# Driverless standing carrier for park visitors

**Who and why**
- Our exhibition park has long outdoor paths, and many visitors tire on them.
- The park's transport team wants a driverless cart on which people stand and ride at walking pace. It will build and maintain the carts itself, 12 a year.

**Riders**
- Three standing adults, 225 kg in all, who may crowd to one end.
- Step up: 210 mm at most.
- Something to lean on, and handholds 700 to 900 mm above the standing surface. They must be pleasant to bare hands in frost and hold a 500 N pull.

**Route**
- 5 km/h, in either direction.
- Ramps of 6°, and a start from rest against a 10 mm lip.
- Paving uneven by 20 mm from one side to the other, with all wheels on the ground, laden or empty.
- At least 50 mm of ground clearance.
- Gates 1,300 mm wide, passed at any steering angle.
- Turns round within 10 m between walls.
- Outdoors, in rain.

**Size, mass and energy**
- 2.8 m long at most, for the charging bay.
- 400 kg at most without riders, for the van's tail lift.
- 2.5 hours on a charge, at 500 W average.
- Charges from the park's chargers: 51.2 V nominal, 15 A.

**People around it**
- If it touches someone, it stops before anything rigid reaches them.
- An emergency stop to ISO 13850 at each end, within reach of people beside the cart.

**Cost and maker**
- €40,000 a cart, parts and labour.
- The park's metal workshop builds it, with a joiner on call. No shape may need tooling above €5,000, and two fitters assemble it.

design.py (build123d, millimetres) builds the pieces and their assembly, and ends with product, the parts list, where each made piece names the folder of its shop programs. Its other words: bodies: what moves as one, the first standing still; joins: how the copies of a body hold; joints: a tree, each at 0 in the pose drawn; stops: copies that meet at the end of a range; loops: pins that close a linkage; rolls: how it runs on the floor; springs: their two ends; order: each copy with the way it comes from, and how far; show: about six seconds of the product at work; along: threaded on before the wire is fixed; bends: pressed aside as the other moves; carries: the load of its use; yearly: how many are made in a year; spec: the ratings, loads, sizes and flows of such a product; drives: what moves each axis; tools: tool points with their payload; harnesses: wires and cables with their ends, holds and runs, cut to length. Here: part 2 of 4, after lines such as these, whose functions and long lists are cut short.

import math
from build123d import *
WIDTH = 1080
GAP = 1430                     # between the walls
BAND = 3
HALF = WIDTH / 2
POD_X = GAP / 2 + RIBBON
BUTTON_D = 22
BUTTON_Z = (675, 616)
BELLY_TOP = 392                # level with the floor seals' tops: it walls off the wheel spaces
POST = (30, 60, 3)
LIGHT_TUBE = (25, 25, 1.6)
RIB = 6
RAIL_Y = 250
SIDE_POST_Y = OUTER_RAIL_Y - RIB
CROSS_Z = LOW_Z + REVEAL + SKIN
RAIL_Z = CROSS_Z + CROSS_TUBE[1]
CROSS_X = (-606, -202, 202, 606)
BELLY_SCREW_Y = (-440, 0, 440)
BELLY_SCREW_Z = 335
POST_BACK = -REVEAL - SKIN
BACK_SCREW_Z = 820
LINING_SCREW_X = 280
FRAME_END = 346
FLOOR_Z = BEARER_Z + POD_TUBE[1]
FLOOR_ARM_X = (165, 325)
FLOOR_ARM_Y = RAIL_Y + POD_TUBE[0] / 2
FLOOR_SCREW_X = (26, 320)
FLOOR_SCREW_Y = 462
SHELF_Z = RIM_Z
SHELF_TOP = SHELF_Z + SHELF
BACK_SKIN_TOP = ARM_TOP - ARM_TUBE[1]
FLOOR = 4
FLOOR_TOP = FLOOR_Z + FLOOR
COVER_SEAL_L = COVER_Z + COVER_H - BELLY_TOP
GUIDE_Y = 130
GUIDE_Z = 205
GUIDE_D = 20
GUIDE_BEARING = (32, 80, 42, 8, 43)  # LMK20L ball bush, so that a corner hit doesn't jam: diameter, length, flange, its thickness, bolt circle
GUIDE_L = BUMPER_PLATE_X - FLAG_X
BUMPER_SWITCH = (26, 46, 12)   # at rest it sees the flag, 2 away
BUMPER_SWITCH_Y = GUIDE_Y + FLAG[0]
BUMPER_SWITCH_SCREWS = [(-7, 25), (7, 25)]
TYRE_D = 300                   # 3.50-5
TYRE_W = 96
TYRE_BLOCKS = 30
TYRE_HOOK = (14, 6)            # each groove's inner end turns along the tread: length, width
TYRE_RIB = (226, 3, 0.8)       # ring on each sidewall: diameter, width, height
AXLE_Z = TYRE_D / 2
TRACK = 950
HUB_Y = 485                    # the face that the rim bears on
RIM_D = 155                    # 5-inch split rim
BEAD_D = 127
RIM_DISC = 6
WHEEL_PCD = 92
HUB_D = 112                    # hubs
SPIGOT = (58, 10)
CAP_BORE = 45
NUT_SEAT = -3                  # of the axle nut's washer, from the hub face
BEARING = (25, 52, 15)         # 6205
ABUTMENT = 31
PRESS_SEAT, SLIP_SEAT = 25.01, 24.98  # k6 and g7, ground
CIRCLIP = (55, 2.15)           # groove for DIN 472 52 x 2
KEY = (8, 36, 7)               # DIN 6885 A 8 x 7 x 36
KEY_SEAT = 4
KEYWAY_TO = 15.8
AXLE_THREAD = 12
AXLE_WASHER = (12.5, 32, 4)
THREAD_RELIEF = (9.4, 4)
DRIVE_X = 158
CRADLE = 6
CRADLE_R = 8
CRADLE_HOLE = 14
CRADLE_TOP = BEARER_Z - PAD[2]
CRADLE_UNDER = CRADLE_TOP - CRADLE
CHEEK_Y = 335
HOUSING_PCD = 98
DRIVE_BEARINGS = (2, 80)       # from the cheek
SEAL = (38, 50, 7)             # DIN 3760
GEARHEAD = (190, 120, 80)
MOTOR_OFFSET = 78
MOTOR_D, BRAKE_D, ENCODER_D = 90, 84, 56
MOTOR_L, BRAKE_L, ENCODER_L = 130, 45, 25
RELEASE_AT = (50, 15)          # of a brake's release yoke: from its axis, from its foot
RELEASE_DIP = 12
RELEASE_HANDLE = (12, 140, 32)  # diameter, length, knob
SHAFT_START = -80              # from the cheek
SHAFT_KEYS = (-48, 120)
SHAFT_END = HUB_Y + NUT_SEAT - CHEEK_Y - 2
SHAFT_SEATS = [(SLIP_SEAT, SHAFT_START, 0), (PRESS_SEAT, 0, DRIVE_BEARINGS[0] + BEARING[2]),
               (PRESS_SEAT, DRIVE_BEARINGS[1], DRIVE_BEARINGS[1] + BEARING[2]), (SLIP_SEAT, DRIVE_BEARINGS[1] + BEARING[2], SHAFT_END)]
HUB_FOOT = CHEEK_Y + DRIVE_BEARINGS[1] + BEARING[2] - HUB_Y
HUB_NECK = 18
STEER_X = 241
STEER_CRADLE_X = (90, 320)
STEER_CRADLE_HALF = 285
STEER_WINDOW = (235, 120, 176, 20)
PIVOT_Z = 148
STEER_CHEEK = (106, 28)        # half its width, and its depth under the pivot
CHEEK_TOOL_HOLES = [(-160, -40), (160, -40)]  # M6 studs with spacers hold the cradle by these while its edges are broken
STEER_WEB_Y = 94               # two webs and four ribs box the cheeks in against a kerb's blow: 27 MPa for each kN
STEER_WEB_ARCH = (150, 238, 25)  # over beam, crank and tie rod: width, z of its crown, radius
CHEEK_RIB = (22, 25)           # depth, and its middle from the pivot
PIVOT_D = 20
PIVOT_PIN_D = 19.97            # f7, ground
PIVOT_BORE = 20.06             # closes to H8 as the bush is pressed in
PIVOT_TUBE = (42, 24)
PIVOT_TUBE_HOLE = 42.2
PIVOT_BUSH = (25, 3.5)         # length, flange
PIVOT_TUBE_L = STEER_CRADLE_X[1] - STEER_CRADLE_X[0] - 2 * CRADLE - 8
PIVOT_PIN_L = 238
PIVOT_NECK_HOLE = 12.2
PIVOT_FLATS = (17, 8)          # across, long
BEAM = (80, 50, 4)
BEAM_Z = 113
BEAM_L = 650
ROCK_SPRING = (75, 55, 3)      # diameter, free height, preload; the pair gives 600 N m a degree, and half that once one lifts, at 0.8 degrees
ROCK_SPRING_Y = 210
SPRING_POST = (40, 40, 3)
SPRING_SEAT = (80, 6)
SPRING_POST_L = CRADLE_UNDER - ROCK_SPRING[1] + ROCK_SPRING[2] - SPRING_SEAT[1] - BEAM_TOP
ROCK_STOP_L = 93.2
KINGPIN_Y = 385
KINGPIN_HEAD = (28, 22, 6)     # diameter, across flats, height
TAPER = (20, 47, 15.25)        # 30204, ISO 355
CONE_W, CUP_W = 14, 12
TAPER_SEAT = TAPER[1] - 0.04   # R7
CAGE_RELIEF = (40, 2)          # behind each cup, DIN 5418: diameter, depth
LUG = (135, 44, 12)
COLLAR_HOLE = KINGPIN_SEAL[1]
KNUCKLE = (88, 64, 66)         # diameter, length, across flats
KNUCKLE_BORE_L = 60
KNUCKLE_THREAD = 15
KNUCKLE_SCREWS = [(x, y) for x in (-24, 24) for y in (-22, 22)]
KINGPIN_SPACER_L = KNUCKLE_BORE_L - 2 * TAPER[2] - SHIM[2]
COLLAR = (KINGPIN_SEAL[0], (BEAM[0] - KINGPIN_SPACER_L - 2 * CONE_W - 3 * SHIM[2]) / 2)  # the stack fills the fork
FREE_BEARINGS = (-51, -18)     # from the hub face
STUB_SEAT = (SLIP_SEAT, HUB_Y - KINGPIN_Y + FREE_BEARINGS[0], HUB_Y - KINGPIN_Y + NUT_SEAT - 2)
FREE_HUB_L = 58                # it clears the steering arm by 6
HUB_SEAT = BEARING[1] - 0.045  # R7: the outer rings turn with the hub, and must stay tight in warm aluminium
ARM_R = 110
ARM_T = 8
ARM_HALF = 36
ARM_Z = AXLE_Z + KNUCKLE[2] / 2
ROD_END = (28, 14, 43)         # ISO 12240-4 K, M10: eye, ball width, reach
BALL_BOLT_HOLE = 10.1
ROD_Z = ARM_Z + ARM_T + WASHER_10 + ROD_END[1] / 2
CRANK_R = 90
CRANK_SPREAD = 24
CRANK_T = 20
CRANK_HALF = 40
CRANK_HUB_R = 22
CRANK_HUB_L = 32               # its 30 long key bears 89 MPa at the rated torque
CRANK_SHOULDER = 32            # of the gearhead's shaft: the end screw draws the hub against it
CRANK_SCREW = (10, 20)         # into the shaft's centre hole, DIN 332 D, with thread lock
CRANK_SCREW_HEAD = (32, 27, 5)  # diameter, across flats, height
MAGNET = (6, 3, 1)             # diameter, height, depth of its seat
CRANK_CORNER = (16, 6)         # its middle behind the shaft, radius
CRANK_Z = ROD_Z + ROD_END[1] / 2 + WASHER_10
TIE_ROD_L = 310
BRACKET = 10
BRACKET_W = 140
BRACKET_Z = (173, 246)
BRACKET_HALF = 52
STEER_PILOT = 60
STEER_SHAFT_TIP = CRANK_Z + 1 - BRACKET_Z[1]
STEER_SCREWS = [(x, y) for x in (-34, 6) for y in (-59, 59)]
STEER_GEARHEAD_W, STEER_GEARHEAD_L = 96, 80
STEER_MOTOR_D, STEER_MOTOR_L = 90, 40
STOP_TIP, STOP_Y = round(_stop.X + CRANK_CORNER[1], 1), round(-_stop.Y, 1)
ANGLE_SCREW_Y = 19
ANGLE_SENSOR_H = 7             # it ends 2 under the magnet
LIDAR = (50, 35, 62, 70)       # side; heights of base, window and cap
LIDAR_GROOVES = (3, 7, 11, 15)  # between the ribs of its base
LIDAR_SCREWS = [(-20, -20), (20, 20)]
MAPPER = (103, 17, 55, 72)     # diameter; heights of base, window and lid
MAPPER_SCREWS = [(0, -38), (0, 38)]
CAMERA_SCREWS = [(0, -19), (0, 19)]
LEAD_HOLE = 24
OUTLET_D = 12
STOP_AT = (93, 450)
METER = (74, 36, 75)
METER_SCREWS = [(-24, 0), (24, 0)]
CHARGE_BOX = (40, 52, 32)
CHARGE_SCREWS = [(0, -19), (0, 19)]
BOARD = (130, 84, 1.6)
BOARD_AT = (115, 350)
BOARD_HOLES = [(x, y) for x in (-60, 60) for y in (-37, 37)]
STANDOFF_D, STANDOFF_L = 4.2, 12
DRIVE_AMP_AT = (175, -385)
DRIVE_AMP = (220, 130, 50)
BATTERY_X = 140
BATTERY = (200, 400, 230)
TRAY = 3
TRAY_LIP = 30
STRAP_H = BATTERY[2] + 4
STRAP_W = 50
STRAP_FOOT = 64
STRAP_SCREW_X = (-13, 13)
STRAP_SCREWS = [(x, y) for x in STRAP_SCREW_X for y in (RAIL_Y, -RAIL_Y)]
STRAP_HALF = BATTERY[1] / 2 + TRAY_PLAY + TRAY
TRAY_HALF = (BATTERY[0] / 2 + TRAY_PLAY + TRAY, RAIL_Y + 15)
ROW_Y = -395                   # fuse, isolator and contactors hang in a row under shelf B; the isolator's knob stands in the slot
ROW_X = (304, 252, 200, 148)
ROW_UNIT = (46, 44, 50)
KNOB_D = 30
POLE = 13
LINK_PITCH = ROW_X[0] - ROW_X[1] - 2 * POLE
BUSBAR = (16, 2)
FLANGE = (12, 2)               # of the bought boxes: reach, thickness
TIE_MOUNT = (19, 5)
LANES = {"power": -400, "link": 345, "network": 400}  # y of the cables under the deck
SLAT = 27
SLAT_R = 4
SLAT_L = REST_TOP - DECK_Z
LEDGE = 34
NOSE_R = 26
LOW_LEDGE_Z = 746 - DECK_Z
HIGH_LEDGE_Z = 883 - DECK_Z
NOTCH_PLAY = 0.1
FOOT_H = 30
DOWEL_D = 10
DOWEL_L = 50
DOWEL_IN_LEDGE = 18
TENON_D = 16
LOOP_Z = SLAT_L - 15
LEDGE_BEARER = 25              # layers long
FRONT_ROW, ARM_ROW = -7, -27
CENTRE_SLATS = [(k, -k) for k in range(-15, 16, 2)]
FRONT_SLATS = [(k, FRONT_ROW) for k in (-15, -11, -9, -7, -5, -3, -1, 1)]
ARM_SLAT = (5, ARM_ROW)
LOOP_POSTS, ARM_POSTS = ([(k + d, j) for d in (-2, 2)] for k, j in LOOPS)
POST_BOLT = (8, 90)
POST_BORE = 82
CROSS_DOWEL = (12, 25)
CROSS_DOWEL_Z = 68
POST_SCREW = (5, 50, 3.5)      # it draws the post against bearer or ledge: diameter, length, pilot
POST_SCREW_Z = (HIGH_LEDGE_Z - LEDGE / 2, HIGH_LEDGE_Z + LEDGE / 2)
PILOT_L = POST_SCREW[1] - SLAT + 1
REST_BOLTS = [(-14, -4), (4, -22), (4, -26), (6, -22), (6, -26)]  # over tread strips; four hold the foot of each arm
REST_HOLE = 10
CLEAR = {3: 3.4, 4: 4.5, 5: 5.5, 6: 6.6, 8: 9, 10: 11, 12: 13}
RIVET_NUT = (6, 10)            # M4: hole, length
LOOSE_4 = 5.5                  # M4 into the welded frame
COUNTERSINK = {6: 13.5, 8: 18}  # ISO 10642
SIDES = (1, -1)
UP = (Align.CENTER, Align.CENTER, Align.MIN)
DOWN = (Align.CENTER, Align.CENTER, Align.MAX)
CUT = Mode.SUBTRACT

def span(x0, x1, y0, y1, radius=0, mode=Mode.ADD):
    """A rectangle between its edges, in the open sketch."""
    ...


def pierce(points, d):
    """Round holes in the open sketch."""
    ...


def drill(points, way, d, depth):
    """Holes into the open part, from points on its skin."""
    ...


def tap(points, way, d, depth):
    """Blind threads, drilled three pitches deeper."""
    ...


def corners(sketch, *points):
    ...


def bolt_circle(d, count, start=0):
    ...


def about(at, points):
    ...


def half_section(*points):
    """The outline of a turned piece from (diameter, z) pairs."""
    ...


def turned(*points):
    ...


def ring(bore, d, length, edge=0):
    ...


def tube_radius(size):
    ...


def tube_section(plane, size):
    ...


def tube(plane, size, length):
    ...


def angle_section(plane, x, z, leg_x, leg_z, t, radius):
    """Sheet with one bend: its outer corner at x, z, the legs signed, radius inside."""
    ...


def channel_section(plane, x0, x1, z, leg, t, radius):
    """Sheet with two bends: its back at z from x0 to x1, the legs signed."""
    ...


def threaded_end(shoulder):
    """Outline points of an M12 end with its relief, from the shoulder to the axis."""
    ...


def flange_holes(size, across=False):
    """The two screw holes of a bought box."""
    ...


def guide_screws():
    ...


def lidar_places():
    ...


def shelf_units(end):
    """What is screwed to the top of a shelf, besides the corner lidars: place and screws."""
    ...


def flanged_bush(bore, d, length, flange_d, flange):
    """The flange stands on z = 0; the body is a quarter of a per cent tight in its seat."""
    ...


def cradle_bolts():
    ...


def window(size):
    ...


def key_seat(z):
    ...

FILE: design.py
def make_drive_shaft():
    """z runs outward from the cheek; the collar lies between the bearings."""
    seats = [(d, z) for d, *ends in SHAFT_SEATS for z in ends]
    collar = [(ABUTMENT, z) for _, z in seats[3:5]]
    with BuildPart() as shaft:
        revolve(half_section((0, SHAFT_START), (SLIP_SEAT - 2, SHAFT_START), (SLIP_SEAT, SHAFT_START + 1), *seats[1:4], *collar, *seats[4:7],
                             (SLIP_SEAT, SHAFT_END - 1), (SLIP_SEAT - 2, SHAFT_END), *threaded_end(SHAFT_END)), Axis.Z)
        for z in SHAFT_KEYS:
            extrude(key_seat(z), amount=KEY_SEAT, mode=CUT)
    return shaft.part


def hub_nose():
    """Outline points from the hub face over the rim's spigot into the cap's bore."""
    d, h = SPIGOT
    return [(HUB_D, -1), (HUB_D - 2, 0), (d, 0), (d, h - 0.8), (d - 1.6, h), (CAP_BORE + 1, h), (CAP_BORE, h - 0.5)]


def keyway(z):
    with BuildSketch(Plane.XY.offset(z)) as section:
        span(0, KEYWAY_TO, -KEY[0] / 2, KEY[0] / 2)
    return section.sketch


def make_axle_washer():
    return ring(*AXLE_WASHER)


def make_drive_hub():
    """z runs outward from the hub face; the lip seal runs on its neck."""
    bore, flange, foot, barrel = BEARING[0], 16, HUB_FOOT, 48
    with BuildPart() as hub:
        revolve(half_section((bore + 1, foot), (ABUTMENT + 2, foot), (SEAL[0], foot + 5), (SEAL[0], foot + HUB_NECK), (barrel, foot + HUB_NECK),
                             (barrel, -flange), (HUB_D, -flange), *hub_nose(), (CAP_BORE, NUT_SEAT), (bore, NUT_SEAT), (bore, foot + 0.5)), Axis.Z)
        extrude(keyway(foot), amount=NUT_SEAT - foot, mode=CUT)
        drill([(x, y, 0) for x, y in bolt_circle(WHEEL_PCD, 3)], (0, 0, -1), 10, flange)
    return hub.part


# ================================================================ steering axle
def steering_cheek():
    """Corners of a cheek, across and down from the cradle's top."""
    (half, under), shoulder = STEER_CHEEK, -72  # the bumper's rods pass under its shoulders
    side = [(half, PIVOT_Z - under - CRADLE_TOP), (half, shoulder - 10), (half + 10, shoulder), (200, shoulder), (STEER_CRADLE_HALF, -40)]
    return [(-y, z) for y, z in reversed(side)] + side


def make_steering_cradle():
    """Its origin lies on its top."""
    (x0, x1), half, pivot = STEER_CRADLE_X, STEER_CRADLE_HALF, PIVOT_Z - CRADLE_TOP
    with BuildPart() as cradle:
        extrude(channel_section(Plane.XZ, x0, x1, 0, min(z for _, z in steering_cheek()), CRADLE, CRADLE_R), amount=half, both=True)
        with BuildSketch(Plane.YZ):
            Polygon((-half, 0), *steering_cheek(), (half, 0), align=None)
        extrude(amount=x1, mode=Mode.INTERSECT)
        extrude(window(STEER_WINDOW), amount=-CRADLE, mode=CUT)
        drill([(x, y, 0) for x, y in cradle_bolts()], (0, 0, -1), CRADLE_HOLE, CRADLE)
        drill([(STEER_X, s * ROCK_SPRING_Y, 0) for s in SIDES], (0, 0, -1), CLEAR[12], CRADLE)
        drill([(x0, y, z) for y, z in CHEEK_TOOL_HOLES], (1, 0, 0), CLEAR[6], x1 - x0)
        drill([(x0, 0, pivot)], (1, 0, 0), PIVOT_NECK_HOLE, CRADLE)
        drill([(x1, 0, pivot)], (-1, 0, 0), PIVOT_D, CRADLE)
    return cradle.part


def make_steering_web():
    """Its origin lies under the middle of the cradle's top."""
    half, foot = (STEER_CRADLE_X[1] - STEER_CRADLE_X[0]) / 2 - CRADLE, PIVOT_Z - STEER_CHEEK[1] + 4 - CRADLE_UNDER
    width, crown, radius = STEER_WEB_ARCH
    with BuildPart() as web:
        with BuildSketch() as outline:
            span(-half, half, foot, 0)
            chamfer(outline.vertices().group_by(Axis.Y)[-1], 12)
            span(-width / 2, width / 2, foot - 2 * radius, crown - CRADLE_UNDER, radius, CUT)
        extrude(amount=CRADLE)
    return web.part


def make_cheek_rib():
    """It spans a cheek from web to web; the edge on y = 0 is welded."""
    half, depth = STEER_WEB_Y + CRADLE, CHEEK_RIB[0]
    with BuildPart() as rib:
        with BuildSketch() as outline:
            span(-half, half, 0, depth)
            chamfer(outline.vertices().group_by(Axis.Y)[-1], 12)
        extrude(amount=CRADLE)
    return rib.part


def make_steering_beam():
    with BuildPart() as beam:
        extrude(tube_section(Plane.ZX, BEAM), amount=BEAM_L / 2, both=True)
        drill([(-BEAM[1] / 2, 0, PIVOT_Z - BEAM_Z - BEAM[0] / 2)], (1, 0, 0), PIVOT_TUBE_HOLE, BEAM[1])
        drill([(0, s * ANGLE_SCREW_Y, BEAM[0] / 2) for s in SIDES], (0, 0, -1), 4, BEAM[2])
    return beam.part


def make_pivot_tube():
    return ring(PIVOT_TUBE[1], PIVOT_TUBE[0], PIVOT_TUBE_L)


def make_pivot_bush():
    return flanged_bush(PIVOT_BORE, PIVOT_TUBE[1], PIVOT_BUSH[0], PIVOT_TUBE[0], PIVOT_BUSH[1])


def spanner_flats(z, across):
    with BuildSketch(Plane.XY.offset(z)) as flats:
        for s in SIDES:
            span(-20, 20, s * across / 2, s * 20)
    return flats.sketch


def make_pivot_pin():
    """Its shoulder, at z = 0, is drawn against the inner cheek."""
    d = PIVOT_PIN_D
    with BuildPart() as pin:
        revolve(half_section((0, -PIVOT_PIN_L), (d - 2, -PIVOT_PIN_L), (d, 1 - PIVOT_PIN_L), (d, -0.8), (d - 1.6, 0), (AXLE_THREAD, 0),
                             (AXLE_THREAD, CRADLE - 2), *threaded_end(CRADLE - 2)), Axis.Z)
        extrude(spanner_flats(-PIVOT_PIN_L, PIVOT_FLATS[0]), amount=PIVOT_FLATS[1], mode=CUT)
    return pin.part


def make_fork_lug():
    length, width, t = LUG
    with BuildPart() as lug:
        with BuildSketch():
            span(-length, 0, -width / 2, width / 2)
            Circle(width / 2)
            pierce([(0, 0)], TAPER[0])
        extrude(amount=t)
    return lug.part


def make_rock_stop():
    return tube(Plane.XY, LIGHT_TUBE, ROCK_STOP_L)


def make_spring_post():
    return tube(Plane.XY, SPRING_POST, SPRING_POST_L)


def make_spring_seat():
    """Its hole vents the post."""
    return ring(6, *SPRING_SEAT)


def make_motor_plate():
    """Its origin lies on the crank's axis; the gearmotor slides in with its crank, whose hub passes the slot."""
    with BuildPart() as plate:
        with BuildSketch():
            RectangleRounded(2 * BRACKET_HALF, BRACKET_W, 6)
            pierce([(0, 0)], STEER_PILOT + 0.2)
            span(-BRACKET_HALF, 0, -CRANK_HUB_R - 1, CRANK_HUB_R + 1, mode=CUT)
            pierce(STEER_SCREWS, 8)
        extrude(amount=BRACKET)
    return plate.part


def make_motor_stand():
    """Its origin lies between the stop screws."""
    level = CRANK_Z + CRANK_T / 2
    with BuildPart() as stand:
        with BuildSketch():
            span(-BRACKET_W / 2, BRACKET_W / 2, BRACKET_Z[0] - level, BRACKET_Z[1] - BRACKET - level)
            pierce([(s * STOP_Y, 0) for s in SIDES], 10)
        extrude(amount=BRACKET)
    return stand.part


def knuckle_blank():
    d, half, (stub, seat, shoulder) = KNUCKLE[0], KNUCKLE[1] / 2, STUB_SEAT
    return turned((0, -half), (d - 2, -half), (d, 1 - half), (d, half - 1), (d - 2, half), (ABUTMENT + 1, half), (ABUTMENT + 1, seat),
                  (stub, seat), (stub, shoulder - 1), (stub - 2, shoulder), *threaded_end(shoulder))


def make_knuckle():
    """The stub axle runs along x, the kingpin along z."""
    d, _, flats = KNUCKLE
    with BuildPart() as knuckle:
        add(knuckle_blank(), rotation=(0, 90, 0))
        Box(WIDTH, d, flats, mode=Mode.INTERSECT)
        drill([(0, 0, flats / 2)], (0, 0, -1), TAPER_SEAT, KNUCKLE_BORE_L)
        drill([(0, 0, flats / 2)], (0, 0, -1), CAGE_RELIEF[0], KNUCKLE_BORE_L + CAGE_RELIEF[1])
        drill([(0, 0, flats / 2)], (0, 0, -1), COLLAR_HOLE, flats)
        with Locations((0, 0, flats / 2)):
            Cone(TAPER_SEAT / 2, TAPER_SEAT / 2 + 0.5, 0.5, align=DOWN, mode=CUT)
        tap([(x, y, flats / 2) for x, y in KNUCKLE_SCREWS], (0, 0, -1), 6, KNUCKLE_THREAD)
    return knuckle.part


def make_steering_arm():
    """It also caps the kingpin's bearings."""
    side, eye = ARM_HALF, 15
    with BuildPart() as arm:
        with BuildSketch():
            RectangleRounded(2 * side, 2 * side, 8)
            Polygon((-ARM_R, -eye), (-side, 8 - side), (-side, side - 8), (-ARM_R, eye), align=None)
            with Locations((-ARM_R, 0)):
                Circle(eye)
            pierce([(0, 0)], COLLAR_HOLE)
            pierce([(-ARM_R, 0)], BALL_BOLT_HOLE)
        extrude(amount=ARM_T)
        drill([(0, 0, 0)], (0, 0, 1), *CAGE_RELIEF)
        with Locations(*[(y, x, ARM_T) for x, y in KNUCKLE_SCREWS]):
            CounterSinkHole(CLEAR[6] / 2, COUNTERSINK[6] / 2, counter_sink_angle=90)
    return arm.part


def make_kingpin():
    """The head lies below z = 0."""
    d, grip, (head, flats, h) = TAPER[0] - 0.04, BEAM[0] + 2 * LUG[2] - 2, KINGPIN_HEAD
    with BuildPart() as pin:
        revolve(half_section((0, -h), (head - 2, -h), (head, 1 - h), (head, 0), (d, 0), (d, grip - 0.8), (d - 1.6, grip), *threaded_end(grip)), Axis.Z)
        extrude(spanner_flats(-h, flats), amount=h, mode=CUT)
    return pin.part


def make_kingpin_collar():
    return ring(TAPER[0] + 0.2, *COLLAR, 0.4)


def make_kingpin_spacer():
    return ring(TAPER[0] + 0.2, COLLAR[0], KINGPIN_SPACER_L, 0.4)


def make_free_hub():
    """z runs outward from the hub face."""
    seat, clip, barrel, flange = HUB_SEAT, FREE_BEARINGS[0] - 0.2, 72, 22
    with BuildPart() as hub:
        revolve(half_section((seat + 1.6, -FREE_HUB_L), (barrel - 2, -FREE_HUB_L), (barrel, 1 - FREE_HUB_L), (barrel, -flange), (HUB_D, -flange), *hub_nose(),
                             (CAP_BORE, NUT_SEAT), (seat, NUT_SEAT), (seat, clip), (CIRCLIP[0], clip), (CIRCLIP[0], clip - CIRCLIP[1]),
                             (seat, clip - CIRCLIP[1]), (seat, 0.8 - FREE_HUB_L)), Axis.Z)
        drill([(x, y, 0) for x, y in bolt_circle(WHEEL_PCD, 3)], (0, 0, -1), 10, flange)
    return hub.part


def make_hub_spacer():
    return ring(BEARING[0] + 0.2, ABUTMENT, FREE_BEARINGS[1] - FREE_BEARINGS[0] - BEARING[2], 0.4)


def crank_outline():
    tip, heel = CRANK_R + 16, CRANK_CORNER[0] - CRANK_CORNER[1]
    with BuildSketch() as outline:
        span(heel, tip, -CRANK_HALF, CRANK_HALF)
        span(0, heel, -CRANK_HUB_R, CRANK_HUB_R)
        Circle(CRANK_HUB_R)
        fillet(corners(outline, *[(tip, s * CRANK_HALF) for s in SIDES]), 16)
        fillet(corners(outline, *[(heel, s * CRANK_HALF) for s in SIDES]), CRANK_CORNER[1])
        fillet(corners(outline, *[(heel, s * CRANK_HUB_R) for s in SIDES]), 9)
    return outline.sketch


def make_steering_crank():
    with BuildPart() as crank:
        extrude(crank_outline(), amount=CRANK_T)
        Cylinder(CRANK_HUB_R, CRANK_HUB_L, align=UP)
        with Locations((0, 0, CRANK_HUB_L)):
            CounterSinkHole(BEARING[0] / 2, BEARING[0] / 2 + 0.5, counter_sink_angle=90)
        extrude(keyway(0), amount=CRANK_HUB_L, mode=CUT)
        drill([(CRANK_R, s * CRANK_SPREAD, 0) for s in SIDES], (0, 0, 1), 10, CRANK_T)
    return crank.part


def crank_screw_blank():
    (d, length), (head, _, h), relief = CRANK_SCREW, CRANK_SCREW_HEAD, THREAD_RELIEF[1]
    neck = d - 2.3  # DIN 76
    return turned((0, -h), (head - 2, -h), (head, 1 - h), (head, 0), (neck, 0), (neck, relief), (d, relief), (d, length - 1.5), (d - 3, length), (0, length))


def make_crank_screw():
    """The head lies below z = 0; it carries the crank, and centres the encoder's magnet, so its steel is non-magnetic."""
    _, flats, h = CRANK_SCREW_HEAD
    with BuildPart() as screw:
        add(crank_screw_blank())
        extrude(spanner_flats(-h, flats), amount=h, mode=CUT)
        drill([(0, 0, -h)], (0, 0, 1), MAGNET[0] + 0.1, MAGNET[2])
    return screw.part


def make_tie_rod():
    with BuildPart() as rod:
        Cylinder(5, TIE_ROD_L)
        chamfer(rod.edges().filter_by(GeomType.CIRCLE), 1)
    return rod.part


# ================================================================ electrics
def make_battery_tray():
    corner, half = TRAY_HALF
    with BuildPart() as tray:
        extrude(channel_section(Plane.XZ, -corner, corner, 0, TRAY_LIP, TRAY, TRAY), amount=half, both=True)
        drill([(x, y, 0) for x, y in STRAP_SCREWS], (0, 0, 1), LOOSE_4, TRAY)
    return tray.part


def make_battery_strap():
    height = STRAP_H + TRAY
    with BuildPart() as strap:
        extrude(channel_section(Plane.YZ, -STRAP_HALF, STRAP_HALF, height, 12 - height, TRAY, TRAY), amount=STRAP_W / 2, both=True)
        for s in SIDES:
            extrude(angle_section(Plane.YZ, s * (STRAP_HALF - TRAY), 0, s * STRAP_FOOT, 20, TRAY, TRAY), amount=STRAP_W / 2, both=True)
        drill([(x, y, 0) for x, y in STRAP_SCREWS], (0, 0, 1), LOOSE_4, TRAY)
    return strap.part


def make_busbar():
    with BuildPart() as bar:
        with BuildSketch():
            SlotCenterToCenter(LINK_PITCH, BUSBAR[0])
            pierce([(s * LINK_PITCH / 2, 0) for s in SIDES], 7)
        extrude(amount=BUSBAR[1])
    return bar.part


def make_interface_board():
    with BuildPart() as board:
        with BuildSketch():
            Rectangle(*BOARD[:2])
            pierce(BOARD_HOLES, 3.2)
        extrude(amount=BOARD[2])
    return board.part


# ================================================================ wooden rest
def slat(length, foot_dowel=True, top_dowel=False, mortise=False):
    with BuildPart() as stick:
        with BuildSketch():
            RectangleRounded(SLAT, SLAT, SLAT_R)
        extrude(amount=length)
        if foot_dowel:
            drill([(-SLAT / 2, 0, FOOT_H / 2)], (1, 0, 0), DOWEL_D, SLAT)
        if top_dowel:
            drill([(0, 0, length)], (0, 0, -1), DOWEL_D, DOWEL_L - DOWEL_IN_LEDGE + 1)
        if mortise:
            drill([(-SLAT / 2, 0, LOOP_Z)], (1, 0, 0), TENON_D, SLAT)
    return stick.part


def make_centre_slat():
    return slat(SLAT_L, foot_dowel=False)


def make_front_slat():
    return slat(LOW_LEDGE_Z, top_dowel=True)


def make_arm_slat():
    return slat(HIGH_LEDGE_Z, top_dowel=True)


def make_loop_post():
    return slat(SLAT_L, mortise=True)


def arm_post(screw_z):
    """The head of its screw lies on the +x face."""
    d = POST_SCREW[0]
    with BuildPart() as post:
        add(slat(SLAT_L, foot_dowel=False, mortise=True))
        drill([(0, 0, 0)], (0, 0, 1), CLEAR[POST_BOLT[0]], POST_BORE)
        drill([(-SLAT / 2, 0, CROSS_DOWEL_Z)], (1, 0, 0), CROSS_DOWEL[0], SLAT)
        with Locations(Plane(origin=(SLAT / 2, 0, screw_z), z_dir=(1, 0, 0))):
            CounterSinkHole(CLEAR[d] / 2, d, counter_sink_angle=90)
    return post.part


def make_arm_post_a():
    return arm_post(POST_SCREW_Z[0])


def make_arm_post_b():
    return arm_post(POST_SCREW_Z[1])


def make_loop_bar():
    grip, end, tenon = 1.5 * SLAT, 2.5 * SLAT, TENON_D - 0.1
    return turned((0, -end), (tenon - 1, -end), (tenon, 0.5 - end), (tenon, -grip), (SLAT, -grip),
                  (SLAT, grip), (tenon, grip), (tenon, end - 0.5), (tenon - 1, end), (0, end))


def layer_bar(layers, height, dowels=(), bolts=()):
    """A lying bar along y; its origin lies under the middle of its first layer."""
    with BuildPart() as bar:
        with BuildSketch():
            span(-SLAT / 2, SLAT / 2, -SLAT / 2, (layers - 0.5) * SLAT)
        extrude(amount=height)
        if dowels:
            drill([(-SLAT / 2, j * SLAT, height / 2) for j in dowels], (1, 0, 0), DOWEL_D, SLAT)
        if bolts:
            drill([(0, j * SLAT, 0) for j in bolts], (0, 0, 1), REST_HOLE, height)
    return bar.part


def side_rail(layer):
    """From the front row to just behind the centre slats."""
    return layer_bar(2 - layer - FRONT_ROW, FOOT_H, [0], [j - FRONT_ROW for k, j in REST_BOLTS if k == layer])


def make_foot_rail_a():
    return side_rail(-16)


def make_foot_rail_b():
    return side_rail(-14)


def make_foot_rail_c():
    return side_rail(-12)


def make_foot_rail_d():
    return side_rail(-10)


def make_foot_rail_e():
    return side_rail(-8)


def make_long_foot_rail():
    return layer_bar(1 - ARM_ROW - FRONT_ROW, FOOT_H, [0, -ARM_ROW - FRONT_ROW], [j - ARM_ROW for _, j in REST_BOLTS[1:3]])


def make_middle_foot_rail():
    return layer_bar(1 - 2 * FRONT_ROW, FOOT_H, [0, -2 * FRONT_ROW])


def make_ledge_bearer():
    return layer_bar(LEDGE_BEARER, LEDGE)


def make_arm_bearer():
    with BuildPart() as bearer:
        add(make_ledge_bearer())
        drill([(-SLAT / 2, 0, LEDGE / 2)], (1, 0, 0), POST_SCREW[2], PILOT_L)
    return bearer.part


def ledge_plan(layers):
    """An outline anticlockwise along the layers' edges, eased for glue, with the router's radius in its notches."""
    points = [Vector(*p) * SLAT for p in layers]
    inward = [Vector(0, 0, NOTCH_PLAY).cross((b - a).normalized()) for a, b in zip(points, points[1:] + points[:1])]
    with BuildSketch() as plan:
        Polygon(*[p + inward[k - 1] + inward[k] for k, p in enumerate(points)], align=None)
        fillet(plan.vertices(), SLAT_R + NOTCH_PLAY)
    return plan.sketch


def low_ledge_plan():
    front, back = FRONT_ROW - 0.5, FRONT_ROW + 0.5
    steps = [(k + x, y - k) for k in range(-3, -16, -2) for x, y in ((0.5, -0.5), (-0.5, -0.5), (-0.5, 2.5), (-1.5, 2.5))]
    half = [(-2.5, -front), *steps[:-1], (-16.5, 17.5), (-16.5, back), (-15.5, back),
            (-15.5, front), (-13.5, front), (-13.5, back), (-12.5, back), (-12.5, front)]
    with BuildSketch() as plan:
        add(ledge_plan([(s * x, s * y) for s in SIDES for x, y in half]))
        with Locations(*[(x * SLAT, y * SLAT) for x, y in CENTRE_SLATS if abs(x) == 1]):
            RectangleRounded(SLAT + 2 * NOTCH_PLAY, SLAT + 2 * NOTCH_PLAY, SLAT_R + NOTCH_PLAY, mode=CUT)
    return plan.sketch


def high_ledge_plan():
    front, back = ARM_ROW - 0.5, ARM_ROW + 0.5
    return ledge_plan([(3.5, back), (4.5, back), (4.5, front), (6.5, front), (6.5, back), (7.5, back), (7.5, -7.5), (6.5, -7.5),
                       (6.5, -4.5), (5.5, -4.5), (5.5, -5.5), (4.5, -5.5), (4.5, -4.5), (3.5, -4.5)])


# The rounded edges that riders lean on, in layers; the wood lies to the left of each.
LOW_NOSES = [((s * a, s * b), (s * c, s * d)) for s in SIDES for a, b, c, d in ((-12.5, -7.5, 2.5, -7.5), (-16.5, 17.5, -16.5, -7.5))]
HIGH_NOSES = [((3.5, -4.5), (3.5, ARM_ROW - 0.5))]


def ledge(plan, noses, dowels):
    with BuildPart() as board:
        extrude(plan, amount=LEDGE)
        for start, end in noses:
            start, end = Vector(*start) * SLAT, Vector(*end) * SLAT
            way = (end - start).normalized()
            with BuildSketch(Plane(origin=start, x_dir=Vector(0, 0, 1).cross(way), z_dir=way)):
                span(0, NOSE_R, LEDGE - NOSE_R, LEDGE)
                pierce([(NOSE_R, LEDGE - NOSE_R)], 2 * NOSE_R)
            extrude(amount=(end - start).length, mode=CUT)
        drill([(x * SLAT, y * SLAT, 0) for x, y in dowels], (0, 0, 1), DOWEL_D, DOWEL_IN_LEDGE + 1)
    return board.part


def make_low_ledge():
    return ledge(low_ledge_plan(), LOW_NOSES, [(s * x, s * y) for s in SIDES for x, y in FRONT_SLATS])


def make_high_ledge():
    k, j = ARM_POSTS[1]
    with BuildPart() as board:
        add(ledge(high_ledge_plan(), HIGH_NOSES, [ARM_SLAT]))
        drill([((k - 0.5) * SLAT, j * SLAT, LEDGE / 2)], (-1, 0, 0), POST_SCREW[2], PILOT_L)
    return board.part


# ================================================================ standard parts
CAP_HEAD = {3: 5.5, 6: 10, 8: 13, 10: 16, 12: 18}
BUTTON_HEAD = {3: 5.7, 4: 7.6, 5: 9.5, 8: 14}
ACROSS_FLATS = {4: 7, 5: 8, 6: 10, 8: 13, 10: 16, 12: 18}


def hexagon(across, z=0):
    with BuildSketch(Plane.XY.offset(z)) as outline:
        RegularPolygon(across / 2, 6, major_radius=False)
    return outline.sketch


def socket_screw(d, length, head, key):
    """head: outline points from the shank to the rim of its top."""
    top = head[-1][1]
    with BuildPart() as screw:
        revolve(half_section((0, -length), (d - 1, -length), (d, 0.5 - length), *head, (0, top)), Axis.Z)
        extrude(hexagon(key, top), amount=-0.4 * d, mode=CUT)
    return screw.part


def cap_screw(d, length):
    return socket_screw(d, length, [(d, 0), (CAP_HEAD[d], 0), (CAP_HEAD[d], d)], 0.8 * d)


def button_screw(d, length):
    head = BUTTON_HEAD[d]
    return socket_screw(d, length, [(d, 0), (head, 0), (0.9 * head, 0.22 * d), (0.8 * d, 0.55 * d)], 0.6 * d)


def countersunk_screw(d, length):
    return socket_screw(d, length, [(d, -0.62 * d), (2.24 * d, 0)], 0.6 * d)


def wood_screw(d, length):
    with BuildPart() as screw:
        revolve(half_section((0, -length), (0.4, -length), (d, 1.2 * d - length), (d, -d / 2), (2 * d, 0), (0, 0)), Axis.Z)
        extrude(hexagon(0.7 * d), amount=-0.4 * d, mode=CUT)
    return screw.part


def hex_bolt(d, length):
    with BuildPart() as bolt:
        extrude(hexagon(ACROSS_FLATS[d]), amount=0.66 * d)
        Cylinder(d / 2, length, align=DOWN)
    return bolt.part


def nut(d, height, collar=0, across=None):
    across = across or ACROSS_FLATS[d]
    with BuildPart() as piece:
        extrude(hexagon(across), amount=height)
        if collar:
            Cylinder(0.45 * across, height + collar, align=UP)
        drill([(0, 0, 0)], (0, 0, 1), d, height + collar)
    return piece.part


def hex_spacer(d, across, length, stud):
    """Male and female; the stud lies below z = 0."""
    with BuildPart() as spacer:
        extrude(hexagon(across), amount=length)
        Cylinder(d / 2, stud, align=DOWN)
        drill([(0, 0, length)], (0, 0, -1), d, 12)
    return spacer.part


def make_rivet_nut():
    # Its bulge behind the tube's wall and its thin head are left out
    d, length = RIVET_NUT
    return turned((4, -length), (d, -length), (d, 0), (4.8, 0), (4.8, -4), (4, -4))


def plain_pin(d, length):
    with BuildPart() as pin:
        Cylinder(d / 2, length, align=UP)
        chamfer(pin.edges().filter_by(GeomType.CIRCLE), 0.4)
    return pin.part


def make_cross_dowel():
    """It lies along x, with a driver's slot in one end; its thread runs along z."""
    d, length = CROSS_DOWEL
    with BuildPart() as dowel:
        with Locations(Plane.YZ.offset(-length / 2)):
            add(plain_pin(d - 0.2, length))
        Cylinder(POST_BOLT[0] / 2, d, mode=CUT)
        with Locations((length / 2, 0, 0)):
            Box(3, 1.5, d, mode=CUT)
    return dowel.part


def make_guide_rod():
    with BuildPart() as rod:
        add(plain_pin(GUIDE_D - 0.04, GUIDE_L))
        drill([(0, 0, 0)], (0, 0, 1), 8, 18)
        drill([(0, 0, GUIDE_L)], (0, 0, -1), 8, 18)
    return rod.part


def make_guide_bearing():
    """Its flange lies below z = 0."""
    d, length, flange, t, _ = GUIDE_BEARING
    with BuildPart() as bush:
        with BuildSketch():
            RectangleRounded(flange, flange, 5)
            pierce(guide_screws(), CLEAR[5])
        extrude(amount=-t)
        Cylinder(d / 2, length - t, align=UP)
        drill([(0, 0, -t)], (0, 0, 1), GUIDE_D + 0.02, length)
    return bush.part


def make_key():
    with BuildPart() as key:
        extrude(key_seat(0), amount=KEY[2])
    return key.part


def lip_seal(shaft, seat, width):
    """Its rubber jacket is 0.25 over the seat."""
    return ring(shaft, seat + 0.25, width)

def taper_race(z):
    """Diameter between cone and cup; the cup's back lies at z = 0."""
    return 35 + z / 2


def make_taper_cone():
    bore, _, top = TAPER
    foot = top - CONE_W
    return turned((bore, foot), (taper_race(foot) - 0.1, foot), (taper_race(CUP_W) - 0.1, CUP_W), (33, top), (bore, top))


def make_taper_cup():
    return turned((taper_race(0), 0), (TAPER[1], 0), (TAPER[1], CUP_W), (taper_race(CUP_W), CUP_W))


def make_circlip():
    with BuildPart() as clip:
        with BuildSketch():
            Circle(CIRCLIP[0] / 2)
            pierce([(0, 0)], 46)
            span(0, CIRCLIP[0], -5, 5, mode=CUT)
        extrude(amount=2)
    return clip.part


def make_rubber_spring():
    """At its free height; its stud stands on z = 0."""
    d, height, _ = ROCK_SPRING
    return turned((0, -height), (d - 4, -height), (d, 4 - height), (d, 0), (12, 0), (12, 22), (0, 22))


def grommet(hole, bore):
    lip = round(1.1 * hole, 1)
    return turned((bore, -2), (lip, -2), (lip, 0), (hole, 0), (hole, FLOOR), (lip, FLOOR), (lip, FLOOR + 2), (bore, FLOOR + 2))


def make_lead_seal():
    """At its free size: between a sensor's outlet and the shelf its wall is squeezed by 27%."""
    return ring(OUTLET_D - 3, LEAD_HOLE + 1.5, 8)


def make_tube_plug():
    """Its ribs, drawn as one block, are 0.2 over the tube's bore"""
    side, _, wall = LIGHT_TUBE
    with BuildPart() as plug:
        with BuildSketch():
            RectangleRounded(side, side, tube_radius(LIGHT_TUBE))
        extrude(amount=3)
        with BuildSketch():
            RectangleRounded(side - 2 * wall + 0.2, side - 2 * wall + 0.2, 2)
            RectangleRounded(side - 4 * wall, side - 4 * wall, 1, mode=CUT)
        extrude(amount=-11)
    return plug.part


def make_tie_mount():
    side, height = TIE_MOUNT
    with BuildPart() as mount:
        Box(side, side, 1.5, align=UP)
        Box(9, 7, height, align=UP)
        with Locations((0, 0, 1.5)):
            Box(5.5, side, 2, align=UP, mode=CUT)
    return mount.part


# ================================================================ bought wheels; z runs outward from the hub face
WHEEL_MID = TRACK / 2 - HUB_Y
BEAD_HALF = 36
VALVE = (6, 12)                # diameter, from the hub face
VALVE_ANGLE = 90


def make_tyre():
    r, half, bead, flange = TYRE_D / 2, TYRE_W / 2, BEAD_D / 2, RIM_D / 2 + 0.5
    with BuildPart() as tyre:
        with BuildSketch(Plane.XZ):
            with BuildLine():
                Polyline((flange, BEAD_HALF), (bead, BEAD_HALF), (bead, -BEAD_HALF), (flange, -BEAD_HALF))
                for s in SIDES:
                    ThreePointArc((flange, s * BEAD_HALF), (r - 37, s * half), (r - 11, s * (half - 5)))
                    Line((r - 11, s * (half - 5)), (r - 6, s * (half - 9)))
                ThreePointArc((r - 6, half - 9), (r, 0), (r - 6, 9 - half))
            make_face()
        revolve(axis=Axis.Z)
        with BuildSketch():
            Circle((TYRE_RIB[0] + TYRE_RIB[1]) / 2)
            pierce([(0, 0)], TYRE_RIB[0] - TYRE_RIB[1])
        extrude(amount=half + TYRE_RIB[2], both=True)
        with BuildPart(mode=Mode.PRIVATE) as groove:
            with BuildSketch(Plane.XZ):
                Polygon((r - 6, 6), (r + 1, 6), (r + 1, half + 1), (r - 29, half + 1), (r - 12, half - 12), align=None)
            extrude(amount=3.5, both=True)
            with Locations((r - 6, -3.5, 6)):
                Box(7, *TYRE_HOOK, align=Align.MIN)
        pitch = 360 / TYRE_BLOCKS
        with Locations(*[Rot(0, 0, (k + side / 2 + 0.25) * pitch) * Rot(180 * side, 0, 0) for k in range(TYRE_BLOCKS) for side in (0, 1)]):
            add(groove.part, mode=CUT)
    return tyre.part


def make_wheel_rim():
    inner, outer, well = WHEEL_MID - BEAD_HALF, WHEEL_MID + BEAD_HALF, BEAD_D - 5
    with BuildPart() as rim:
        revolve(half_section((SPIGOT[0] + 0.3, 0), (well, 0), (well, inner), (well + 5, inner - 2.5), (RIM_D, inner - 2.5), (RIM_D, inner), (BEAD_D, inner),
                             (BEAD_D, outer), (RIM_D, outer), (RIM_D, outer + 2.5), (well + 5, outer + 2.5), (well, outer), (well, RIM_DISC),
                             (SPIGOT[0] + 0.3, RIM_DISC)), Axis.Z)
        drill([(x, y, 0) for x, y in bolt_circle(WHEEL_PCD, 3)], (0, 0, 1), CLEAR[10], RIM_DISC)
        drill([(0, 0, VALVE[1])], Vector(1, 0, 0).rotate(Axis.Z, VALVE_ANGLE), VALVE[0], BEAD_D / 2 + 1)
        with Locations(*[(x, y, RIM_DISC) for x, y in bolt_circle(WHEEL_PCD, 3, 60)]):  # the studs that join its halves
            Cylinder(4, 11, align=UP)
    return rim.part


def make_tyre_valve():
    """The tube's bent stem; its foot plugs the hole in the well of the rim."""
    (d, z), well = VALVE, BEAD_D / 2
    with BuildPart() as valve:
        with BuildLine(Plane.XZ) as stem:
            FilletPolyline((well, z), (well - 11, z), (well - 11, z + 9), radius=5)
        with BuildSketch(Plane(origin=(well, 0, z), z_dir=(1, 0, 0))):
            Circle(d / 2)
        sweep(path=stem.line)
        with Locations((well - 11, 0, z + 9)):
            Cylinder(4.5, 9, align=UP)
    return valve.part


def make_hub_cap():
    plug, top = CAP_BORE + 0.4, SPIGOT[1]
    with BuildPart() as cap:
        revolve(half_section((38, 2), (plug - 1, 2), (plug, 3), (plug, top), (54, top), (54, 32), (0, 32), (0, 28), (28, 28), (38, 20)), Axis.Z)
        fillet(cap.edges().filter_by(GeomType.CIRCLE).sort_by(Axis.Z)[-1], 14)
    return cap.part


# ================================================================ bought drives
def make_drive_gearhead():
    """z runs inward from the cheek, x from the wheel's axis to the motor's."""
    length, height, depth = GEARHEAD
    with BuildPart() as case:
        with BuildSketch():
            span(-height / 2, length - height / 2, -height / 2, height / 2, 16)
            pierce([(0, 0)], 45.1)
        extrude(amount=depth)
        drill([(0, 0, 8)], (0, 0, 1), 60.1, depth - 16)
        drill([(x, y, 0) for x, y in bolt_circle(HOUSING_PCD, 4, 45)], (0, 0, 1), 10, 22)
    return case.part


def make_gearhead_output():
    depth, bore = GEARHEAD[2], BEARING[0] + 0.04
    with BuildPart() as sleeve:
        revolve(half_section((bore, 1), (45, 1), (45, 8.1), (60, 8.1), (60, depth - 8.1), (45, depth - 8.1), (45, depth - 1), (bore, depth - 1)), Axis.Z)
        extrude(keyway(0), amount=depth, mode=CUT)
    return sleeve.part


def make_drive_motor():
    with BuildPart() as motor:
        with BuildSketch():
            RectangleRounded(MOTOR_D, MOTOR_D, 8)
        extrude(amount=12)
        Cylinder(MOTOR_D / 2, MOTOR_L, align=UP)
        with BuildSketch(Plane.XY.offset(16)):  # cooling grooves
            with PolarLocations(MOTOR_D / 2, 20, 9):
                Rectangle(6, 4)
        extrude(amount=MOTOR_L - 42, mode=CUT)
    return motor.part


def make_drive_brake():
    with BuildPart() as brake:
        Cylinder(BRAKE_D / 2, BRAKE_L, align=UP)
        chamfer(brake.edges().sort_by(Axis.Z)[-1], 2)
        r, z = RELEASE_AT
        with Locations((r - 6, 0, z)):  # yoke of the hand release
            Box(12, 16, 14)
        with Locations((r - 7, 0, z + 14)):  # the switch that the yoke opens
            Box(12, 24, 14)
        drill([(r, 0, z)], (-1, 0, 0), 8, 13)
    return brake.part


def make_release_handle():
    """Its shoulder lies at z = 0."""
    d, length, knob = RELEASE_HANDLE
    with BuildPart() as handle:
        Cylinder(4, 11, align=DOWN)
        Cylinder(d / 2, length, align=UP)
        with Locations((0, 0, length + knob / 2 - 4)):
            Sphere(knob / 2)
    return handle.part


def make_drive_encoder():
    return turned((0, 0), (ENCODER_D, 0), (ENCODER_D, ENCODER_L - 2), (ENCODER_D - 4, ENCODER_L), (0, ENCODER_L))


def make_steering_gearhead():
    with BuildPart() as case:
        with BuildSketch():
            RectangleRounded(STEER_GEARHEAD_W, BRACKET_W - 4, 6)
            pierce(STEER_SCREWS, CLEAR[8])
        extrude(amount=BRACKET)
        with BuildSketch():
            RectangleRounded(STEER_GEARHEAD_W, STEER_GEARHEAD_W, 14)
        extrude(amount=STEER_GEARHEAD_L)
        Cylinder(STEER_PILOT / 2 - 0.05, 4, align=DOWN)
        drill([(0, 0, -4)], (0, 0, 1), CRANK_SHOULDER + 0.1, 14)
        drill([(0, 0, 10)], (0, 0, 1), 44.1, 24)
    return case.part


def make_steering_shaft():
    """The gearhead's output, with its carrier and its key; it ends 1 short of the crank's face.

    The crank slides on by hand, so that no pressing force goes through the gearhead's bearings.
    """
    d, tip = SLIP_SEAT, STEER_SHAFT_TIP
    shoulder = tip + CRANK_HUB_L - 1
    with BuildPart() as shaft:
        revolve(half_section((0, tip), (d - 1, tip), (d, tip + 0.5), (d, shoulder), (CRANK_SHOULDER, shoulder), (CRANK_SHOULDER, 10.1),
                             (44, 10.1), (44, 33.9), (0, 33.9)), Axis.Z)
        with BuildSketch(Plane.XY.offset(tip + 0.5)):
            span(0.3 - KEYWAY_TO, 0, -KEY[0] / 2, KEY[0] / 2)
        extrude(amount=CRANK_HUB_L - 2)
        tap([(0, 0, tip)], (0, 0, 1), CRANK_SCREW[0], CRANK_SCREW[1] + 2)
    return shaft.part


def make_steering_motor():
    return turned((0, 0), (STEER_MOTOR_D, 0), (STEER_MOTOR_D, STEER_MOTOR_L - 3), (STEER_MOTOR_D - 6, STEER_MOTOR_L), (0, STEER_MOTOR_L))


BALL_D = 19


def make_rod_end():
    """Its shank runs along x."""
    eye, _, reach = ROD_END
    with BuildPart() as end:
        Cylinder(eye / 2, 10.5)
        with Locations(Plane.YZ.offset(11)):
            Cone(5, 7.5, 9, align=UP)
        with Locations(Plane.YZ.offset(20)):
            Cylinder(7.5, reach - 20, align=UP)
        Sphere(BALL_D / 2 + 0.03, mode=CUT)
        drill([(reach, 0, 0)], (-1, 0, 0), 10, 20)
    return end.part


def make_rod_end_ball():
    with BuildPart() as ball:
        Sphere(BALL_D / 2)
        Box(BALL_D, BALL_D, ROD_END[1], mode=Mode.INTERSECT)
        Cylinder(5.02, BALL_D, mode=CUT)
    return ball.part


# ================================================================ bought sensors and electrics
def strain_relief(length=12):
    Cylinder(OUTLET_D / 2, length, align=DOWN)


def flanged_box(size, across=False, fins=0, screw=4):
    """A case that stands on z = 0, with two screw flanges."""
    length, width, height = size
    with BuildPart() as box:
        with BuildSketch():
            RectangleRounded(length, width, 3)
        extrude(amount=height)
        with BuildSketch():
            RectangleRounded(*((length - 8, width + 2 * FLANGE[0]) if across else (length + 2 * FLANGE[0], width - 8)), 3)
            pierce(flange_holes(size, across), CLEAR[screw])
        extrude(amount=FLANGE[1])
        if fins:
            with BuildSketch(Plane.XY.offset(5)):
                with GridLocations((length - 20) / (fins - 1), width, fins, 2):
                    Rectangle(5, 6)
            extrude(amount=height, mode=CUT)
    return box.part


def sensor_foot(screws, d=4):
    """The cable outlet and the tapped holes under the open part."""
    strain_relief()
    drill([(x, y, 0) for x, y in screws], (0, 0, 1), d, 8)


def make_corner_lidar():
    side, base, window, _ = LIDAR
    with BuildPart() as lidar:
        with BuildSketch():
            RectangleRounded(side, side, 4)
        extrude(amount=base)
        chamfer(lidar.edges().group_by(Axis.Z)[-1], 2.5)
        with BuildSketch(*[Plane.XY.offset(z) for z in LIDAR_GROOVES]):
            with PolarLocations(side / 2, 4):
                Rectangle(2, side - 12)
        extrude(amount=2, mode=CUT)
        with Locations((0, 0, base)):
            Cone(21, 19.5, window - base, align=UP)
        sensor_foot(LIDAR_SCREWS, 3)
    return lidar.part


def make_lidar_cap():
    height = LIDAR[3] - LIDAR[2]
    return turned((0, 0), (42, 0), (42, height - 2), (38, height), (0, height))


def make_mapping_lidar():
    with BuildPart() as base:
        Cylinder(MAPPER[0] / 2, MAPPER[1], align=UP)
        chamfer(base.edges().sort_by(Axis.Z)[-1], 1)
        sensor_foot(MAPPER_SCREWS)
    return base.part


def make_mapping_lidar_window():
    d, height = MAPPER[0] - 4, MAPPER[2] - MAPPER[1]
    return turned((0, 0), (d, 0), (d, height), (0, height))


def make_mapping_lidar_lid():
    d, height = MAPPER[0], MAPPER[3] - MAPPER[2]
    return turned((0, 0), (d, 0), (d, height - 4), (d - 9, height), (0, height))


def make_camera():
    with BuildPart() as camera:
        Box(30, 48, 24, align=UP)
        fillet(camera.edges().filter_by(Axis.Z), 3)
        with Locations(Plane.YZ.offset(15)):
            with Locations((0, 14)):
                Cylinder(7, 8, align=UP)
        sensor_foot(CAMERA_SCREWS)
    return camera.part


def make_battery_meter():
    with BuildPart() as meter:
        Box(*METER, align=UP)
        fillet(meter.edges().filter_by(Axis.Z), 3)
        with Locations((0, -METER[1] / 2, 36)):  # display
            Box(50, 3, 26, mode=CUT)
        sensor_foot(METER_SCREWS)
    return meter.part


def make_stop_switch():
    """The panel's face lies at z = 0."""
    return turned((0, -34), (20, -34), (20, -14), (22, -14), (22, 0), (30, 0), (30, 6), (26, 9), (16.2, 9), (16.2, 5), (19.2, 5), (19.2, -2), (0, -2))


def make_stop_button():
    with BuildPart() as button:
        revolve(half_section((0, 2), (19, 2), (19, 5), (16, 5), (16, 17), (40, 20), (40, 32), (0, 32)), Axis.Z)
        fillet(button.edges().filter_by(GeomType.CIRCLE).sort_by(Axis.Z)[-1], 8)
    return button.part


def make_charge_socket():
    """Its mouth, under a sprung flap, looks along y: out of the side of the slot."""
    _, depth, height = CHARGE_BOX
    with BuildPart() as socket:
        Box(*CHARGE_BOX, align=UP)
        fillet(socket.edges().filter_by(Axis.Z), 3)
        with Locations(Plane(origin=(0, depth / 2, height / 2), z_dir=(0, 1, 0))):
            Cylinder(14, 6, align=UP)
        sensor_foot(CHARGE_SCREWS)
    return socket.part


def make_wall_button():
    return turned((0, -20), (18, -20), (18, -12), (BUTTON_D, -12), (BUTTON_D, 0), (27, 0), (24, 2), (17, 2), (17, 1), (14, 1), (14, 2.5), (0, 2.5))


def make_bumper_switch():
    """Inductive; it senses over the origin, and its lead leaves along y."""
    width, length, t = BUMPER_SWITCH
    with BuildPart() as switch:
        with BuildSketch():
            span(-width / 2, width / 2, -width / 2, length - width / 2, 3)
            pierce(BUMPER_SWITCH_SCREWS, CLEAR[4])
        extrude(amount=t)
    return switch.part


def make_angle_sensor():
    return flanged_box((24, 2 * ANGLE_SCREW_Y - FLANGE[0], ANGLE_SENSOR_H), across=True)


def make_antenna():
    return turned((0, -11), (6, -11), (6, 0), (26, 0), (26, 16), (12, 24), (9, 110), (0, 112))


def make_battery():
    """All its ports are shrouded sockets."""
    with BuildPart() as battery:
        Box(*BATTERY, align=UP)
        fillet(battery.edges(), 5)
    return battery.part


AMP_POSTS = [(-85, 35), (-40, 35)]


def make_drive_amplifier():
    with BuildPart() as amplifier:
        add(flanged_box(DRIVE_AMP, fins=16))
        with Locations(*[(x, -y, DRIVE_AMP[2]) for x, y in AMP_POSTS]):
            Cylinder(8, 8, align=UP)
            Cylinder(3, 20, align=UP)
    return amplifier.part


def two_pole_unit(knob=False):
    """Fuse holder, isolator or contactor, with M6 terminals on top."""
    with BuildPart() as unit:
        add(flanged_box((*ROW_UNIT[:2], ROW_UNIT[2] - 4), across=True))
        with Locations(*[(s * POLE, 0, 0) for s in SIDES]):
            Cylinder(8, ROW_UNIT[2], align=UP)
        drill([(s * POLE, 0, ROW_UNIT[2]) for s in SIDES], (0, 0, -1), 6, 14)
        if knob:
            Cylinder(KNOB_D / 2, 12, align=DOWN)  # sealed in the shelf
            Box(8, KNOB_D - 2, 30, align=DOWN)
    return unit.part


# ================================================================ places
def frame(origin, z, x=None):
    """A place by its origin and the ways of the piece's z and x."""
    return Plane(origin=origin, x_dir=x or ((0, 1, 0) if z[0] else (1, 0, 0)), z_dir=z).location


def spot(end, at, z):
    """In pod A (end 1) or B (end -1), facing outward."""
    return Pos(end * (POD_X + at[0]), at[1], z) * Rot(0, 0, 90 - 90 * end)


def pod_point(end, x, y, z):
    return [end * (POD_X + x), y, z]


def front(x, y, z):
    return pod_point(1, x, y, z)


def rear(x, y, z):
    return pod_point(-1, x, y, z)


X, Y, Z = (1, 0, 0), (0, 1, 0), (0, 0, 1)
NX, NY, NZ = (-1, 0, 0), (0, -1, 0), (0, 0, -1)
FLIP = Rot(180, 0, 0)
ENDS = (1, -1)
HANDS, POD_NAMES = ("left", "right"), ("front", "rear")
PODS = POD_A, POD_B = [spot(e, (0, 0), 0) for e in ENDS]
FRONT_X, REAR_X = POD_X + STEER_X, -POD_X - DRIVE_X
RAIL_LINES = [p * Pos(0, s * RAIL_Y, 0) for p in PODS for s in SIDES]
SIDE_LINES = [p * Pos(0, s * SIDE_POST_Y, 0) for p in PODS for s in SIDES]
POST_LINES = RAIL_LINES + SIDE_LINES
FLOOR_ARMS = [p * Pos(x, s * FLOOR_ARM_Y, FLOOR_Z - LIGHT_TUBE[1] / 2) * Rot(0, 0, 90 * s) for p in PODS for s in SIDES for x in FLOOR_ARM_X]
POST_SIDES = (POST[1] / 2 + RIB, -POST[1] / 2)
COVER_SEALS = [p * Pos(POST_BACK, s * (HALF - BAND), BELLY_TOP + COVER_SEAL_L / 2) * Rot(90 - 90 * s, 0, 0) for p in PODS for s in SIDES]
GUIDES = [p * Pos(0, s * GUIDE_Y, GUIDE_Z) * Rot(90 - 90 * s, 0, 0) for p in PODS for s in SIDES]
BUMPER_SWITCHES = [frame(pod_point(e, FRAME_END, BUMPER_SWITCH_Y, GUIDE_Z), (-e, 0, 0), (0, -e, 0)) for e in ENDS]
CHEEKS = [frame((REAR_X, s * CHEEK_Y, AXLE_Z), (0, s, 0), Z) for s in SIDES]
GEARHEADS = [frame((REAR_X, s * (CHEEK_Y - CRADLE), AXLE_Z), (0, -s, 0), NX) for s in SIDES]
MOTORS = [g * Pos(MOTOR_OFFSET, 0, GEARHEAD[2]) for g in GEARHEADS]
BRAKES = [m * Pos(0, 0, MOTOR_L) * Rot(0, 0, s * RELEASE_DIP) for m, s in zip(MOTORS, SIDES)]
HANDLES = [b * frame((RELEASE_AT[0], 0, RELEASE_AT[1]), X) for b in BRAKES]
WHEELS = [frame((x, s * HUB_Y, AXLE_Z), (0, s, 0), Z) for x in (REAR_X, FRONT_X) for s in SIDES]
BEARING_SEATS = [c * Pos(0, 0, z) for c in CHEEKS for z in DRIVE_BEARINGS] + [w * Pos(0, 0, z) for w in WHEELS[2:] for z in FREE_BEARINGS]
KINGPINS = [Pos(FRONT_X, s * KINGPIN_Y, 0) for s in SIDES]
PIN_NUTS = [k * Pos(0, 0, BEAM_Z - LUG[2]) * FLIP for k in KINGPINS] + [POD_A * frame((STEER_CRADLE_X[0], 0, PIVOT_Z), NX)]
TAPER_Z = ARM_Z - KNUCKLE_BORE_L
TAPER_SEATS = [k * seat for k in KINGPINS for seat in (Pos(0, 0, TAPER_Z), Pos(0, 0, ARM_Z) * FLIP)]
CRANK_PINS = [Vector(FRONT_X - CRANK_R, s * CRANK_SPREAD, ROD_Z) for s in SIDES]
ARM_PINS = [Vector(FRONT_X - ARM_R, s * KINGPIN_Y, ROD_Z) for s in SIDES]
ROD_ENDS = [frame(p, Z, tuple(q - p)) for a, b in zip(CRANK_PINS, ARM_PINS) for p, q in ((a, b), (b, a))]
STEER_MOUNT = Pos(FRONT_X, 0, BRACKET_Z[1])
LIDARS = [spot(e, at, SHELF_TOP) for e in ENDS for at in lidar_places()]
STOPS = [spot(e, (STOP_AT[0], -e * STOP_AT[1]), SHELF_TOP) for e in ENDS]
BOARDS = [spot(e, BOARD_AT, SHELF_TOP - STANDOFF_L) * FLIP for e in ENDS]
WALL_BUTTONS = [frame((-GAP / 2, 0, z), X) for z in BUTTON_Z]
ROW = [spot(-1, (x, ROW_Y), SHELF_Z) * FLIP for x in ROW_X]
SENSOR_SCREWS = [(e, p) for e in ENDS for at, screws in shelf_units(e) for p in about(at, screws)]
LEADS = [(e, p) for e in ENDS for p in lidar_places() + [at for at, _ in shelf_units(e)]]
STUDS = [rear(x, y, FLOOR_TOP + DRIVE_AMP[2] + 8) for x, y in about(DRIVE_AMP_AT, AMP_POSTS)]
ROW_ENDS = [rear(x, ROW_Y, SHELF_Z - ROW_UNIT[2]) for x in (ROW_X[0] + POLE, ROW_X[-1] - POLE)]

# Rivet nuts: the tube that carries each, its place, the way it faces
RIVET_NUTS = [(f"Cross member-{n + 1}", (x, y, CROSS_Z), NZ) for n, x in enumerate(CROSS_X) for y in BELLY_SCREW_Y]
for n, (e, s) in enumerate((e, s) for e in ENDS for s in SIDES):
    screws, inner, outer = [*FLOOR_SCREW_X, *(BATTERY_X + x for x in STRAP_SCREW_X if e < 0)], e * s * RAIL_Y, e * s * SIDE_POST_Y
    RIVET_NUTS += [(f"Wall post-{n + 1}", pod_point(e, POST_BACK, inner, BACK_SCREW_Z), (e, 0, 0)),
                   *((f"Side post-{n + 1}", pod_point(e, POST_BACK, outer, z), (e, 0, 0)) for z in (BACK_SCREW_Z, BELLY_SCREW_Z)),
                   *((f"{arm} arm-{n + 1}", pod_point(e, LINING_SCREW_X, y, BACK_SKIN_TOP), NZ) for arm, y in (("Counter", inner), ("Side", outer))),
                   *((f"Pod bearer-{n + 1}", pod_point(e, x, inner, FLOOR_Z), Z) for x in screws),
                   *((f"Floor arm-{2 * n + k + 1}", pod_point(e, x, e * s * FLOOR_SCREW_Y, FLOOR_Z), Z) for k, x in enumerate(FLOOR_ARM_X))]

# Cable tie mounts: the copy that carries each, its place, the way it faces, the way of its cables
MOUNTS = {"gearhead": ("Steering gearhead-1", front(STEER_X + 22, -STEER_GEARHEAD_W / 2, 305), NY, Z)}
MOUNTS |= {f"{lane} {n}": (f"Cross member-{n + 1}", (x, y, RAIL_Z), Z, X) for lane, y in LANES.items() for n, x in enumerate(CROSS_X)}
